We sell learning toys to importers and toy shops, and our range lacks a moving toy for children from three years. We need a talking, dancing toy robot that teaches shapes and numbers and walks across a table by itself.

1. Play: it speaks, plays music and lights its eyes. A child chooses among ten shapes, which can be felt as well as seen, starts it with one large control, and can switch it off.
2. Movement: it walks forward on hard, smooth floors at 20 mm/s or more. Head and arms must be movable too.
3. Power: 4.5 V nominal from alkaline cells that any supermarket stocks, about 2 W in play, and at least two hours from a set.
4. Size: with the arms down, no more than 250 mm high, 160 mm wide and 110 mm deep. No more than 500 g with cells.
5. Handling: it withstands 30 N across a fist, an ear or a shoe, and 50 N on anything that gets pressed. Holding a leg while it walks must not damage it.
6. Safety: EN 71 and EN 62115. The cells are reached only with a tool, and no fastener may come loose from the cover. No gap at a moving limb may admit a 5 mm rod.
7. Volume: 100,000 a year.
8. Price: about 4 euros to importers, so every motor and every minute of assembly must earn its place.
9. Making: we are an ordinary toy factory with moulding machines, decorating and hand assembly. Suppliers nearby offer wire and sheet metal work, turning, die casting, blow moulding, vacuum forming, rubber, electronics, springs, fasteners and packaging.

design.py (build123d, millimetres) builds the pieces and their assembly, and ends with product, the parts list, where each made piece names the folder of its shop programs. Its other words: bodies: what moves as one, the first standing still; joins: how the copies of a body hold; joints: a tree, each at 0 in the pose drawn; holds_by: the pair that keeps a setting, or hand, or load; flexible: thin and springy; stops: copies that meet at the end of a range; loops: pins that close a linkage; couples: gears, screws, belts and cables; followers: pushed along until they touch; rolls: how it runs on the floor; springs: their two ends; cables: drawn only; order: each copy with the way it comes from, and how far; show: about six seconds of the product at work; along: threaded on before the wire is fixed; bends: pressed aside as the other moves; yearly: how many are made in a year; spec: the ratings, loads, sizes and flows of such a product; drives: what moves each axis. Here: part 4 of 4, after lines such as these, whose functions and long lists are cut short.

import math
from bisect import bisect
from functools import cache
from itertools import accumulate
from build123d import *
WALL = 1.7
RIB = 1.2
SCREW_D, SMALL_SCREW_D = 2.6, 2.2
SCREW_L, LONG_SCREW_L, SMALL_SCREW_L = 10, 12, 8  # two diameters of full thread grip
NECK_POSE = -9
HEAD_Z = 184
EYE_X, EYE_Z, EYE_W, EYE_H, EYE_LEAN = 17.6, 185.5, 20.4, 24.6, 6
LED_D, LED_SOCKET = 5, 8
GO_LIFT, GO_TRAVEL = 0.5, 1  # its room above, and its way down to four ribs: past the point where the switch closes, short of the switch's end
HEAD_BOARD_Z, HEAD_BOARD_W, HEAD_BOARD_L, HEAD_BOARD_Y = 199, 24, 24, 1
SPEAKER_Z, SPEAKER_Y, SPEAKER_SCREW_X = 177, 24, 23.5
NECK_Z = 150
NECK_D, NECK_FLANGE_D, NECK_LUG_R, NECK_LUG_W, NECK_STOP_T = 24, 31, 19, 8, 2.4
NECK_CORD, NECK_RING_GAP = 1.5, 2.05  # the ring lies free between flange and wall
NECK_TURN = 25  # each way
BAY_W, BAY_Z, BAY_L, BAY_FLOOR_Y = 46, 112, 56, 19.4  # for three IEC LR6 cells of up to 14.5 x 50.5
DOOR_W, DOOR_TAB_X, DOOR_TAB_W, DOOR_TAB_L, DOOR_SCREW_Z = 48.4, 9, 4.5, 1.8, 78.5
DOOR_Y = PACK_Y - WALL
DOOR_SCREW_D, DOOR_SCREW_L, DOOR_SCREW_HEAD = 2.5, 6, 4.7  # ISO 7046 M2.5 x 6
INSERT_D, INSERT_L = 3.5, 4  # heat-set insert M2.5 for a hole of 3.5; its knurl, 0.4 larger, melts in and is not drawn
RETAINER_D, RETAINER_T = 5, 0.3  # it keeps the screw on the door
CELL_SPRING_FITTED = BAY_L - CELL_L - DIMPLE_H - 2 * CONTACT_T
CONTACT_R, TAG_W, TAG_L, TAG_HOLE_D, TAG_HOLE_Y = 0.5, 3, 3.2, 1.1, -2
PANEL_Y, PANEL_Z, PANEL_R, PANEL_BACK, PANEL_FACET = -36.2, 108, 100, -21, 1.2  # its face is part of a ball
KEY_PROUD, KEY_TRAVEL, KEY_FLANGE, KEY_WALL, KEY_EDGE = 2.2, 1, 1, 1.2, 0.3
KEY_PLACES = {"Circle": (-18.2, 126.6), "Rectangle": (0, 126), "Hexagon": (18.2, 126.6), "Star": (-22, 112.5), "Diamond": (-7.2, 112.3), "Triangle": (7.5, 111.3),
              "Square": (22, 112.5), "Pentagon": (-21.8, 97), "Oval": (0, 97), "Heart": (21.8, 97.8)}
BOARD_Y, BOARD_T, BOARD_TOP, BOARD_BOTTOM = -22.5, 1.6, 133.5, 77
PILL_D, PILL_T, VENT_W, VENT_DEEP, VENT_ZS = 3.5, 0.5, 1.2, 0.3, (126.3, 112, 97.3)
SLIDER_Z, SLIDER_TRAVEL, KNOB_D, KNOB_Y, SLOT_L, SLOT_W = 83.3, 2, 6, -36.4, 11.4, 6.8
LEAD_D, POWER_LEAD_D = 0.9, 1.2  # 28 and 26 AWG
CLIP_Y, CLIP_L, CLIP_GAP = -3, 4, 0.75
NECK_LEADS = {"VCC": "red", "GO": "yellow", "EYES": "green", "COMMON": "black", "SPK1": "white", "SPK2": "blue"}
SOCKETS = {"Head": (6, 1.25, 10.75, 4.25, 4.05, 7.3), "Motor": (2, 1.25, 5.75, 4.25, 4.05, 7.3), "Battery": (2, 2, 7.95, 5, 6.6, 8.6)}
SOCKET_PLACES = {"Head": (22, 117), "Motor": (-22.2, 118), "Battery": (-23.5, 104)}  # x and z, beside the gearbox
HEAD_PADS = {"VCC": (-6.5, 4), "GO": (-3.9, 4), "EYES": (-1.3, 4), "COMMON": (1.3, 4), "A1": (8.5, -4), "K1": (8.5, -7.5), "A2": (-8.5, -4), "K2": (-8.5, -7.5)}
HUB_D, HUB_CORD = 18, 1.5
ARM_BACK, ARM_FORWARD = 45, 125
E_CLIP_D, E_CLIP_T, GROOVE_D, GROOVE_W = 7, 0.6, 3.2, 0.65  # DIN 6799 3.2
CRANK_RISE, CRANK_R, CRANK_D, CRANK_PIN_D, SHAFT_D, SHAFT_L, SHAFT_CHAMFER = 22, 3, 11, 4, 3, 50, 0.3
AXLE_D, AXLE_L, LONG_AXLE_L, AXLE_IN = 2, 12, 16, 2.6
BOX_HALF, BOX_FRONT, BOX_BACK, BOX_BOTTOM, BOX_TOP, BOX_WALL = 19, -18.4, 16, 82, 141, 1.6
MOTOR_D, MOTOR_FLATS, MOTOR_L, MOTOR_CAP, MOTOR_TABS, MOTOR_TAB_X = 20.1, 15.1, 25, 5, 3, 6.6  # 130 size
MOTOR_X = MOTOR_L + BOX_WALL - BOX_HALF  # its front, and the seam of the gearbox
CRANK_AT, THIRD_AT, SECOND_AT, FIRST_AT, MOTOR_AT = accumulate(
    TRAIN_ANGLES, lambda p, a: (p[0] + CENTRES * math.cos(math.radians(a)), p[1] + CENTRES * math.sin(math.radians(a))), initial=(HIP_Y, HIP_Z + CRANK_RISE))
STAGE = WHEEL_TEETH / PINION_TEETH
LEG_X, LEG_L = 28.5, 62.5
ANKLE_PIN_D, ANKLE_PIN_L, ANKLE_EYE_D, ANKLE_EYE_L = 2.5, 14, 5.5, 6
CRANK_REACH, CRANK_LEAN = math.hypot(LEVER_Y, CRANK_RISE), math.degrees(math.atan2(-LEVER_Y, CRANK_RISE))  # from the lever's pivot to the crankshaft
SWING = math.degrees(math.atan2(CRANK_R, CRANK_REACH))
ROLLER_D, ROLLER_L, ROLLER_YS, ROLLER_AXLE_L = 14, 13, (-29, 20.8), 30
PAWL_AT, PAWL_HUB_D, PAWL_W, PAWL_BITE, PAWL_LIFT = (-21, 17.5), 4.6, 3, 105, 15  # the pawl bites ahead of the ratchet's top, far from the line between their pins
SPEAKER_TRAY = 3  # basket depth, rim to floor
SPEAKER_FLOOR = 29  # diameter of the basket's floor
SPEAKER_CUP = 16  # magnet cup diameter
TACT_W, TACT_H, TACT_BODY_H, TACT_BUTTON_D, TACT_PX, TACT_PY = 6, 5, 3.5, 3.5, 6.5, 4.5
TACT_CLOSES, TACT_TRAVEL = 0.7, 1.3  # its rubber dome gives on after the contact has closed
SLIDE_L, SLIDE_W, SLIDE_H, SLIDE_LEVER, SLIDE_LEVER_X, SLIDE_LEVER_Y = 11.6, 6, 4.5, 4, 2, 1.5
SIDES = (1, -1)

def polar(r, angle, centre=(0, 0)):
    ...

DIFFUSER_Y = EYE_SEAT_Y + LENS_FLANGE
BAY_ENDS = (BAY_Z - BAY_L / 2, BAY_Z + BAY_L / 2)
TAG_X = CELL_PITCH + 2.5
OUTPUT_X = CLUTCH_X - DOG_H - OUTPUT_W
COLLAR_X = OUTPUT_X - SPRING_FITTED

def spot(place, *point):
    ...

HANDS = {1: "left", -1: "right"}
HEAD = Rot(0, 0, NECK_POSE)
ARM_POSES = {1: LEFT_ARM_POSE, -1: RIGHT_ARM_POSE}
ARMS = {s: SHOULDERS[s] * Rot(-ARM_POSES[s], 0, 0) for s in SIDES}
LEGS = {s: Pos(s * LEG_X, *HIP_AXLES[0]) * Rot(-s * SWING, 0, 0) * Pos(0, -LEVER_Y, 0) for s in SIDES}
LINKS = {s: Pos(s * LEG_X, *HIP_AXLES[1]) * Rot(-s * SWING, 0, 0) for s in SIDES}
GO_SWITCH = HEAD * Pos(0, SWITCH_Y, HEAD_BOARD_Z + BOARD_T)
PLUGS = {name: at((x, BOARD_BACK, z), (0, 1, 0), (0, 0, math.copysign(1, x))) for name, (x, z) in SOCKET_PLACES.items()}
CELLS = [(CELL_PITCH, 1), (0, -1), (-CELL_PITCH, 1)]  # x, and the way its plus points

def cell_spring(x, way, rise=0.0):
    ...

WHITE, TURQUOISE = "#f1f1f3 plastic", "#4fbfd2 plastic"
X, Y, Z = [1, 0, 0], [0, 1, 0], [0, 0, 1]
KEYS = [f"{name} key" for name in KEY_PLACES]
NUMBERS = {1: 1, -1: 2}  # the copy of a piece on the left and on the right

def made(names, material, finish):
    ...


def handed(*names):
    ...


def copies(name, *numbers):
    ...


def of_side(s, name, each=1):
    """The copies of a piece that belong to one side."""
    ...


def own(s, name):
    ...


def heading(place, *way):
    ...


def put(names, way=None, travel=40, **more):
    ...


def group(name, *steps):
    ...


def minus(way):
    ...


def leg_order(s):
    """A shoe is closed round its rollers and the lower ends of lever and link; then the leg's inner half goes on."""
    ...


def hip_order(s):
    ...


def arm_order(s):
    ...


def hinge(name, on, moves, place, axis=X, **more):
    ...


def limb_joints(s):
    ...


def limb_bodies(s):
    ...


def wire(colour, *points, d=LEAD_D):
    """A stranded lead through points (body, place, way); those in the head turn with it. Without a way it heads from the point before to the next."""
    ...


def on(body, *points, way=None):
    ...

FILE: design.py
def from_plug(name, pin):
    """The first points of a lead: straight out of its place in the plug."""
    pins, pitch, *_, top = SOCKETS[name]
    return on("torso", *[spot(PLUGS[name], (pin - (pins + 1) / 2) * pitch, 0, top + out) for out in (0, 1)], way=Y)


def neck_lead(name):
    """From the plug up the gearbox's side, through the clip on its top and the neck."""
    pin = list(NECK_LEADS).index(name) + 1
    lane = ((len(NECK_LEADS) + 1) / 2 - pin) * (LEAD_D + 0.1)
    x, y, z, plugged = SOCKET_PLACES["Head"][0], CLIP_Y + lane, BOX_TOP + CLIP_GAP / 2, from_plug("Head", pin)
    up = plugged + on("torso", (x, y - 2, plugged[0][1][2] + 7), (x, y, BOX_TOP - 4), way=Z)
    up += on("torso", (BOX_HALF - 1.5, y, z + 0.2), (MOTOR_X + CLIP_L, y, z), (MOTOR_X, y, z), way=minus(X)) + on("torso", (2, y, NECK_Z - 2), way=Z)
    if name in HEAD_PADS:
        end = on("head", (-1.6 * lane, y + 2, NECK_Z + 10), (-2.4 * lane, -2, HEAD_Z - 8), (*HEAD_PADS[name], HEAD_BOARD_Z - 8), (*HEAD_PADS[name], HEAD_BOARD_Z))
    else:
        pad = 1.6 if name == "SPK2" else -1.6
        end = on("head", (-1.6 * lane, y + 2, NECK_Z + 10), (-2.4 * lane, 4, HEAD_Z - 6), (pad, 12, SPEAKER_Z + 11), (pad, SPEAKER_Y - SPEAKER_TRAY - 1.1, SPEAKER_Z + (SPEAKER_FLOOR + SPEAKER_CUP) / 4))
    return wire(NECK_LEADS[name], *up, *end)


def lamp_lead(s, pole):
    x, (u, v), tip = s * EYE_X + (1.25 if pole == "A" else -1.25) * s, HEAD_PADS[f"{pole}{NUMBERS[s]}"], DIFFUSER_Y + RIB + LED_SOCKET + 5
    return wire("red" if pole == "A" else "green", *on("head", (x, tip, EYE_Z), (x - s * 2, tip + 4.5, EYE_Z + 2), (u + s, v + 1.5, HEAD_BOARD_Z - 6), (u, v, HEAD_BOARD_Z)))


def motor_lead(pin, colour):
    tab = (MOTOR_X - MOTOR_L - MOTOR_TABS, MOTOR_AT[0] + (2 * pin - 3) * MOTOR_TAB_X, MOTOR_AT[1])
    return wire(colour, *from_plug("Motor", pin), *on("torso", (tab[0] - 3.2, tab[1] - 2, tab[2] - 5 - pin), tab))


def battery_lead(pin, colour, *points):
    return wire(colour, *from_plug("Battery", pin), *on("torso", *points), d=POWER_LEAD_D)


BEHIND = heading(HEAD, 0, 1, 0)
NECK_RANGE = [-NECK_TURN - NECK_POSE, NECK_TURN - NECK_POSE]
TAG_Y = BAY_FLOOR_Y - TAG_L + 0.5
STEP = 4 * LEG_L * math.sin(math.radians(SWING))  # forward travel for a turn of the crank; play and the ratchets lose a seventh of it
TAPPING = {"bought": f"TAPPING {SCREW_D}x{SCREW_L}"}
SMALL_TAPPING = {"bought": f"TAPPING {SMALL_SCREW_D}x{SMALL_SCREW_L}"}
LONG_TAPPING = {"bought": f"TAPPING {SCREW_D}x{LONG_SCREW_L}"}
MOTOR_NAME = "small brushed DC motor 130, 6 V, 12500 rpm"
SPEAKER_NAME = "small loudspeaker 36 x 5.5, 8 ohm, 0.5 W"
SPEAKER_PARTS = [f"Speaker {part}-1" for part in ("basket", "cone", "gasket", "terminals")]
GO_SWITCH_NAME = f"soft tactile switch 6 x 6 x 5 with a rubber dome, through-hole, 1.6 N, closes at {TACT_CLOSES} of {TACT_TRAVEL} mm"
PLUG_SERIES = {"Head": "JST GH 6-pin, 1 A", "Motor": "JST GH 2-pin, 1 A", "Battery": "JST PH 2-pin, 2 A"}
PILLS = copies("Contact pill", *range(1, len(KEYS) + 1))
SLIDE_NAME = "slide switch DP3T, 3 positions, 11.6 x 6, 2 mm travel, lever 4, 0.5 A"

product = {
    "name": "Talking, dancing learning robot",
    "yearly": 100000,
    "pieces": {
        **made(["Torso rear", "Torso front", "Battery door", "Head front", "Head rear", "Speaker clamp", "Slider knob", *KEYS,
                *handed("arm inner", "arm outer", "leg inner", "leg outer", "shoe inner", "shoe outer")], "ABS", WHITE),
        **made(["Panel", "Ear", "GO button", "Shoulder oval", "Wrist band", *handed("knee inner", "knee outer", "shoe half")], "ABS", TURQUOISE),
        **made(["Tyre"], "TPE", "dark grey rubber"),
        **made(["Key mat"], "silicone", "light grey rubber"),
        **made(handed("lens"), "PC", "#0d0f22 plastic"),
        **made(["Diffuser"], "PS", "clear"),
        **made(["Gearbox case", "Gearbox cover"], "ABS", "black plastic"),
        **made(["Motor pinion", "Compound gear", "Long compound gear", "Output gear", "Spring collar", "Crank", "Ratchet roller", "Heel roller"], "acetal (POM)", "white plastic"),
        **made(["Clutch hub", "Pawl", *handed("leg lever"), "Parallel link"], "PA6", "white plastic"),
        **made(["Shoulder hub"], "acetal (POM)", "#c8743a plastic"),
        **made(["Crankshaft", "Hip axle"], "bolt steel 23MnB4", "zinc steel"),
        **made(["Clutch spring", "Cell spring"], "spring steel", "nickel"),
        **made(["End contact", "Bridge contact"], "phosphor bronze", "nickel"),
        **made(["Main board", "Head board"], "FR4", "green"),
        **{f"{name} screw": TAPPING for name in ("Torso", "Head", "Gearbox", "Mounting", "Hip", "Shin")},
        **{f"{name} screw": SMALL_TAPPING for name in ("Collar", "Panel", "Board", "Diffuser", "Speaker", "Fist", "Shoe")},
        **{f"{name} screw": LONG_TAPPING for name in ("Shoulder", "Knee")},
        "Hip clip": {"bought": f"DIN6799 {GROOVE_D}"},
        "Contact pill": {"bought": f"conductive carbon pill for keypads, {PILL_D} x {PILL_T}, 100 ohm", "material": "silicone", "finish": "black rubber", "grams": 0.006},
        **{f"{name} {part}": {"bought": f"{what} {series}", "material": "pa6", "finish": "white plastic", "grams": 0.2} for name, series in PLUG_SERIES.items()
           for part, what in (("socket", "board socket, surface-mount, upright,"), ("plug", "keyed crimp plug"))},
        "Door screw": {"bought": f"countersunk cross-recess screw ISO 7046 M{DOOR_SCREW_D} x {DOOR_SCREW_L}", "material": "steel", "finish": "zinc steel", "grams": 0.25,
                       "threads": [{"male": True, "d": DOOR_SCREW_D, "pitch": 0.45, "from": [0, 0, -1.5], "to": [0, 0, -DOOR_SCREW_L]}]},
        "Screw retainer": {"bought": f"push-on retaining washer for M{DOOR_SCREW_D}, {RETAINER_D} x {RETAINER_T}", "material": "PET", "finish": "white plastic", "grams": 0.01},
        "Door insert": {"bought": f"INSERT M{DOOR_SCREW_D}x{INSERT_L}"},
        "Gear axle": {"bought": f"ISO2338 {AXLE_D}x{AXLE_L}"},
        "Long gear axle": {"bought": f"ISO2338 {AXLE_D}x{LONG_AXLE_L}"},
        "Roller axle": {"bought": f"ISO2338 {AXLE_D}x{ROLLER_AXLE_L}"},
        "Ankle pin": {"bought": f"ISO2338 {ANKLE_PIN_D}x{ANKLE_PIN_L}"},
        # both friction rings are of 50 Shore A
        "Shoulder friction ring": {"bought": f"ORING {HUB_D}x{HUB_CORD}", "material": "silicone", "finish": "#7a4430 rubber"},
        "Neck friction ring": {"bought": f"ORING {NECK_D}x{NECK_CORD}", "material": "silicone"},
        "Cell": {"bought": "CELL AA", "grams": 23},
        "Eye LED": {"bought": f"LED {LED_D}"},
        "Speaker basket": {"bought": SPEAKER_NAME, "material": "zinc steel", "finish": "zinc steel", "grams": 8.5},
        "Speaker cone": {"bought": SPEAKER_NAME, "material": "paper or polyester film", "finish": "black", "grams": 0.26, "flexible": True},
        "Speaker gasket": {"bought": SPEAKER_NAME, "material": "grey board", "finish": "grey", "grams": 0.15},
        "Speaker terminals": {"bought": SPEAKER_NAME, "material": "epoxy board with solder pads", "finish": "green", "grams": 0.057},
        "Motor": {"bought": MOTOR_NAME, "material": "steel", "finish": "zinc steel", "grams": 16.6},
        "Motor shaft": {"bought": MOTOR_NAME, "material": "steel", "finish": "steel", "grams": 0.27},
        "GO switch": {"bought": GO_SWITCH_NAME, "material": "pa6", "finish": "black plastic", "grams": 0.25},
        "GO switch dome": {"bought": GO_SWITCH_NAME, "material": "silicone", "finish": "light grey rubber", "grams": 0.01},
        "GO switch button": {"bought": GO_SWITCH_NAME, "material": "pom", "finish": "grey plastic", "grams": 0.034},
        "Slide switch": {"bought": SLIDE_NAME, "material": "zinc steel", "finish": "zinc steel", "grams": 0.7},
        "Slide switch lever": {"bought": SLIDE_NAME, "material": "pom", "finish": "black plastic", "grams": 0.04},
    },
    "bodies": {
        "torso": ["Torso rear-1", "Torso front-1"],
        "head": ["Head front-1", "Head rear-1", *copies("Head screw", 1, 2, 3, 4), "Left lens-1", "Right lens-1", *SPEAKER_PARTS, "Speaker clamp-1", "Head board-1", "GO switch-1", "GO switch dome-1", "Neck friction ring-1",
                 *[c for name in ("Ear", "Diffuser", "Diffuser screw", "Eye LED", "Speaker screw") for c in copies(name, 1, 2)]],
        "go": ["GO button-1", "GO switch button-1"],  # the button only rests on the plunger, which stays down when it is lifted
        "slider": ["Slider knob-1", "Slide switch lever-1"],
        **{key.lower(): [f"{key}-1"] for key in KEYS},
        "crank": ["Crankshaft-1", "Clutch hub-1", "Output gear-1", "Clutch spring-1", "Spring collar-1", "Crank-1", "Crank-2"],
        "third gear": ["Long compound gear-1"], "second gear": ["Compound gear-2"], "first gear": ["Compound gear-1"], "rotor": ["Motor shaft-1", "Motor pinion-1"],
        **limb_bodies(1), **limb_bodies(-1),
    },
    "joins": [
        ["Motor pinion-1", "Motor shaft-1", "press"], *[[c, "Crankshaft-1", "press"] for c in ("Clutch hub-1", "Crank-1", "Crank-2")],
        ["Door insert-1", "Torso rear-1", "press"],  # its knurl is melted in
        ["Screw retainer-1", "Door screw-1", "press"],  # its lips catch in the thread
        *[[pill, "Key mat-1", "overmould"] for pill in PILLS],
        *[join for name in SOCKETS for join in ([f"{name} socket-1", "Main board-1", "solder"], [f"{name} plug-1", f"{name} socket-1", "press"])],
        *[[band, own(s, half), "glue"] for s in SIDES for band, half in zip(of_side(s, "Wrist band", 2), ("arm outer", "arm inner"))],
        ["Slide switch-1", "Main board-1", "solder"], ["GO switch-1", "Head board-1", "solder"],
        *[[c, "Torso rear-1", "snap"] for c in copies("End contact", 1, 2) + copies("Bridge contact", 1, 2)],
        ["Cell spring-1", "Bridge contact-2", "solder"], ["Cell spring-2", "Bridge contact-1", "solder"], ["Cell spring-3", "End contact-2", "solder"],
        *[join for s in SIDES for join in (
            [*of_side(s, "Eye LED"), *of_side(s, "Diffuser"), "glue"], [*of_side(s, "Shoulder oval"), own(s, "arm outer"), "glue"], [*of_side(s, "Tyre"), *of_side(s, "Ratchet roller"), "press"],
            [own(s, "knee outer"), own(s, "leg outer"), "glue"], [own(s, "knee inner"), own(s, "leg inner"), "glue"], [own(s, "lens"), "Head front-1", "glue"])],
    ],
    "joints": [
        hinge("neck", "torso", "head", (0, 0, NECK_Z), Z, range=NECK_RANGE, holds_by=["Neck friction ring-1", "Torso front-1"]),
        hinge("crank", "torso", "crank", (0, *CRANK_AT)),
        *[hinge(name, "torso", name, (MOTOR_X, *centre)) for name, centre in (("third gear", THIRD_AT), ("second gear", SECOND_AT), ("first gear", FIRST_AT), ("rotor", MOTOR_AT))],
        *limb_joints(1), *limb_joints(-1),
        {"name": "go", "type": "slide", "on": "head", "moves": "go", "at": spot(GO_SWITCH, 0, 0, TACT_H), "axis": minus(Z), "range": [-GO_LIFT, GO_TRAVEL], "holds_by": ["GO switch button-1", "GO switch-1"]},
        {"name": "slider", "type": "slide", "on": "torso", "moves": "slider", "at": [0, BOARD_Y - SLIDE_H, SLIDER_Z], "axis": X, "range": [-SLIDER_TRAVEL, SLIDER_TRAVEL], "holds_by": ["Slide switch lever-1", "Slide switch-1"]},
        *[{"name": key.lower(), "type": "slide", "on": "torso", "moves": key.lower(), "at": [x, PANEL_Y + WALL, z], "axis": Y, "range": [0, KEY_TRAVEL]} for key, (x, z) in zip(KEYS, KEY_PLACES.values())],
    ],
    "stops": [
        *[{"joint": "neck", "at": end, "between": ["Head rear-1", "Torso rear-1"]} for end in NECK_RANGE],
        *[{"joint": f"{HANDS[s]} shoulder", "at": end - ARM_POSES[s], "between": [*of_side(s, "Shoulder hub"), "Torso front-1"]} for s in SIDES for end in (-ARM_BACK, ARM_FORWARD)],
        {"joint": "go", "at": -GO_LIFT, "between": ["GO button-1", "Head rear-1"]}, {"joint": "go", "at": GO_TRAVEL, "between": ["GO button-1", "Head rear-1"]},
        *[{"joint": f"{HANDS[s]} pawl", "at": -PAWL_LIFT, "between": [*of_side(s, "Pawl"), *of_side(s, "Left shoe half")]} for s in SIDES],
        *[{"joint": "slider", "at": s * SLIDER_TRAVEL, "between": ["Slide switch lever-1", "Slide switch-1"]} for s in SIDES],
        *[{"joint": key.lower(), "at": at_end, "between": [f"{key}-1", other]} for key in KEYS for at_end, other in ((0, "Panel-1"), (KEY_TRAVEL, "Key mat-1"))],
    ],
    "loops": [loop for s in SIDES for loop in (
        {"between": [f"{HANDS[s]} leg", "crank"], "type": "slot", "at": [s * LEG_X, *polar(s * CRANK_R, -CRANK_LEAN, CRANK_AT)], "axis": X, "along": heading(LEGS[s], 0, *polar(1, 90 - CRANK_LEAN))},
        {"between": [f"{HANDS[s]} link", f"{HANDS[s]} foot"], "at": spot(LINKS[s], 0, 0, -LEG_L), "axis": X})],
    "couples": [
        {"follows": "third gear", "drive": "crank", "ratio": -STAGE, "between": ["Long compound gear-1", "Output gear-1"]},
        {"follows": "second gear", "drive": "third gear", "ratio": -STAGE, "between": ["Compound gear-2", "Long compound gear-1"]},
        {"follows": "first gear", "drive": "second gear", "ratio": -STAGE, "between": ["Compound gear-1", "Compound gear-2"]},
        {"follows": "rotor", "drive": "first gear", "ratio": -STAGE, "between": ["Motor pinion-1", "Compound gear-1"]},
    ],
    "followers": [{"joint": f"{HANDS[s]} pawl", "between": [*of_side(s, "Pawl"), *of_side(s, "Ratchet roller")], "toward": 1} for s in SIDES],
    "bends": [["GO switch dome-1", "GO switch button-1"], *[["Key mat-1", f"{key}-1"] for key in KEYS]],
    "springs": [
        {"copy": "Clutch spring-1", "from": ["crank", [COLLAR_X, *CRANK_AT]], "to": ["crank", [OUTPUT_X, *CRANK_AT]]},
        *[{"copy": f"Cell spring-{k + 1}", "from": ["torso", spot(cell_spring(*cell), 0, 0, 0)], "to": ["torso", spot(cell_spring(*cell), 0, 0, CELL_SPRING_FITTED)]} for k, cell in enumerate(CELLS)],
    ],
    "rolls": {"along": minus(Y), "wheels": [[f"{HANDS[s]} {joint}", *of_side(s, name)] for s in SIDES for joint, name in (("toe roller", "Tyre"), ("heel roller", "Heel roller"))]},
    # 0.7 mN m and 6600 rpm at the motor on 4.5 V, through 105 to 1 with two thirds left; the clutch slips at the peak. Gears, cranks and hips are greased; all in the shoes runs dry
    "drives": [{"joint": "crank", "by": ["Motor-1", "Motor shaft-1"], "rated": 0.048, "peak": 0.11, "speed": 375}],
    # VBAT: three AA cells, 4.5 V, by the red and black leads to plug J1, then through MOSFET Q4 against reversed cells, resettable fuse F1 (holds 0.75 A) and MOSFET Q5 (4 A).
    # The slider is the stop switch: at either end it turns Q5 on, with 0.5 mA through its contacts, and in the middle it cuts all of VCC.
    # VCC, 4.5 V, 0.5 A running and 0.9 A with the motor held, feeds:
    #   motor, 0.3 A (0.75 A held): its own resettable fuse F2 (holds 0.35 A, trips at 0.7 A), MOSFET Q1 and diode D1, orange and brown leads from plug J2;
    #   speaker, 8 ohm, 0.5 W: MOSFET Q3, pulsed by the speech chip, and a series resistor, white and blue leads from plug J3 through the neck;
    #   eye lamps, 2 x 10 mA: transistor Q2, red and green leads from J3, resistors on the head board;
    #   GO switch: a chip input, yellow and black leads from J3; the ten keys: carbon pills on a matrix of pads on the main board.
    # The leads are cut 50 mm longer, to plug them in with the chest laid open; that slack lies on top of the gearbox and is not drawn
    "cables": [
        battery_lead(1, "red", (-24.5, -7, 112), (-25, 0, 126), (-24.5, 3, BOX_TOP - 5), (-BOX_HALF + 1, 4.5, BOX_TOP + 1), (0, 5, BOX_TOP + 0.8), (BOX_HALF - 3, 5.5, BOX_TOP + 1),
                     (BOX_HALF + 2.5, 9.5, BOX_TOP + 0.5), (BOX_HALF + 2, TAG_Y - 2, BAY_ENDS[1]), (TAG_X, TAG_Y, BAY_ENDS[1])),
        battery_lead(2, "black", (-22, -5, 99), (-21, 8, 97), (-21, TAG_Y - 0.4, 92), (-20.5, TAG_Y - 0.1, 86.5), (-TAG_X, TAG_Y, BAY_ENDS[0])),
        motor_lead(1, "orange"), motor_lead(2, "brown"),
        *[neck_lead(name) for name in NECK_LEADS],
        *[lamp_lead(s, pole) for s in SIDES for pole in "AK"],
    ],
    "order": [
        group("crankshaft", put("Crankshaft-1"), put("Spring collar-1", X, 50), put("Clutch spring-1", X, 50), put("Output gear-1", X), put("Clutch hub-1", X)),
        group("motor", put(["Motor-1", "Motor shaft-1"]), put("Motor pinion-1", X, 12)),
        *leg_order(1), *leg_order(-1),
        group("drive", put("Gearbox case-1"), put(copies("Gear axle", 1, 2) + ["Long gear axle-1"], X), put("@crankshaft", X, 60), put("Long compound gear-1", X), put("@motor", X), put("Compound gear-2", X),
              put("Compound gear-1", X), put(copies("Hip axle", 1, 2), X, 70), put("Gearbox cover-1", X), put(copies("Gearbox screw", 1, 2, 3), X),
              put("Crank-1", X, 15), put("Crank-2", minus(X), 15), *hip_order(1), *hip_order(-1)),
        *[group(f"{HANDS[s]} hub", put(of_side(s, "Shoulder hub")), put(of_side(s, "Shoulder friction ring"), heading(ARMS[s], s, 0, 0), 10)) for s in SIDES],
        arm_order(1), arm_order(-1),
        group("head board", put("Head board-1"), put(["GO switch-1", "GO switch dome-1", "GO switch button-1"], Z, 10)),
        group("back of the head", put("Head rear-1"), put(SPEAKER_PARTS, minus(BEHIND)), put("Speaker clamp-1", minus(BEHIND)), put(copies("Speaker screw", 1, 2), minus(BEHIND)), put("@head board", minus(BEHIND))),
        group("head", put("Head front-1"), put(["Left lens-1", "Right lens-1"], BEHIND), put(copies("Diffuser", 1, 2), BEHIND), put(copies("Diffuser screw", 1, 2), BEHIND), put(copies("Eye LED", 1, 2), BEHIND),
              put(["Ear-1", "Ear-2", "GO button-1"], BEHIND), put("@back of the head", BEHIND, 60), put(copies("Head screw", 1, 2, 3, 4), BEHIND, 60), put("Neck friction ring-1", in_place="opened")),
        group("main board", put("Main board-1"), put(["Slide switch-1", "Slide switch lever-1"], minus(Y), 10), put([f"{name} socket-1" for name in SOCKETS], Y, 10)),
        group("key mat", put("Key mat-1"), put(PILLS, Y, 10)),
        group("panel", put("Panel-1"), put([f"{key}-1" for key in KEYS] + ["Slider knob-1"], Y), put("@key mat", Y), put("@main board", Y), put(copies("Board screw", 1, 2, 3, 4), Y)),
        group("chest", put("Torso front-1"), put("@panel", Y), put(copies("Panel screw", 1, 2, 3), Y)),
        group("door", put("Battery door-1"), put("Door screw-1", Y, 15), put("Screw retainer-1", minus(Y), 10)),
        group("plus bridge", put("Bridge contact-1"), put("Cell spring-2", minus(Z), 10)),
        group("minus bridge", put("Bridge contact-2"), put("Cell spring-1", Z, 10)),
        group("minus end", put("End contact-2"), put("Cell spring-3", Z, 10)),
        put("Torso rear-1"), put("Door insert-1", Y, 10), put("End contact-1", Y, 25), put("@plus bridge", Y, 25), put("@minus bridge", Y, 25), put("@minus end", Y, 25),
        put("@drive", minus(Y), 80), put(copies("Mounting screw", 1, 2), minus(Y)), put("@head", minus(Y), 80), put("@left arm", minus(Y), 60), put("@right arm", minus(Y), 60),
        group("plugged chest", put("@chest"), put([f"{name} plug-1" for name in SOCKETS], Y, 15)),  # the neck's leads are pushed into their clip first
        put("@plugged chest", minus(Y), 70), put(copies("Collar screw", 1, 2) + copies("Torso screw", 1, 2), Y), put(copies("Cell", 1, 2, 3), Y, 25),
        put("@door", path=[[0, 0, -DOOR_TAB_L - 0.3], [0, 15, 0]], turn={"at": [0, DOOR_Y, BAY_ENDS[1]], "axis": X, "angle": 5}),  # tabs first; the screw draws it shut
    ],
    "show": [
        {"move": {"slider": SLIDER_TRAVEL}, "seconds": 0.3},
        {"move": {"star key": KEY_TRAVEL}, "light": True, "seconds": 0.3},
        {"move": {"star key": 0, "go": GO_TRAVEL}, "seconds": 0.3},
        {"move": {"go": 0, "crank": 540, "roll": 1.5 * STEP, "left shoulder": 110, "right shoulder": -25, "neck": NECK_RANGE[1] - 5}, "seconds": 1.7, "steady": True},
        {"move": {"crank": 1080, "roll": 3 * STEP, "left shoulder": -25, "right shoulder": 110, "neck": NECK_RANGE[0] + 5}, "seconds": 1.7, "steady": True},
        {"move": {"crank": 1440, "roll": 4 * STEP, "left shoulder": 0, "right shoulder": 0, "neck": 0}, "seconds": 1.3, "steady": True},
        {"move": {"slider": 0}, "light": False, "seconds": 0.4},
    ],
    "spec": {"size": [140, None, 220], "grams": 435, "volts": 4.5, "watts": 2,
             # a child's hand: 30 N across a fist, an ear or a shoe, 50 N on what is pressed
             "loads": [*[{"joint": f"{HANDS[s]} shoulder", "newton_metres": 1.6} for s in SIDES], {"joint": "neck", "newton_metres": 1.3}, {"on": "Left shoe outer-1", "newtons": 30, "way": X},
                       *[{"on": name, "newtons": 50, "way": way} for name, way in (("GO button-1", minus(Z)), ("Panel-1", Y), ("Left lens-1", BEHIND))]]},
}
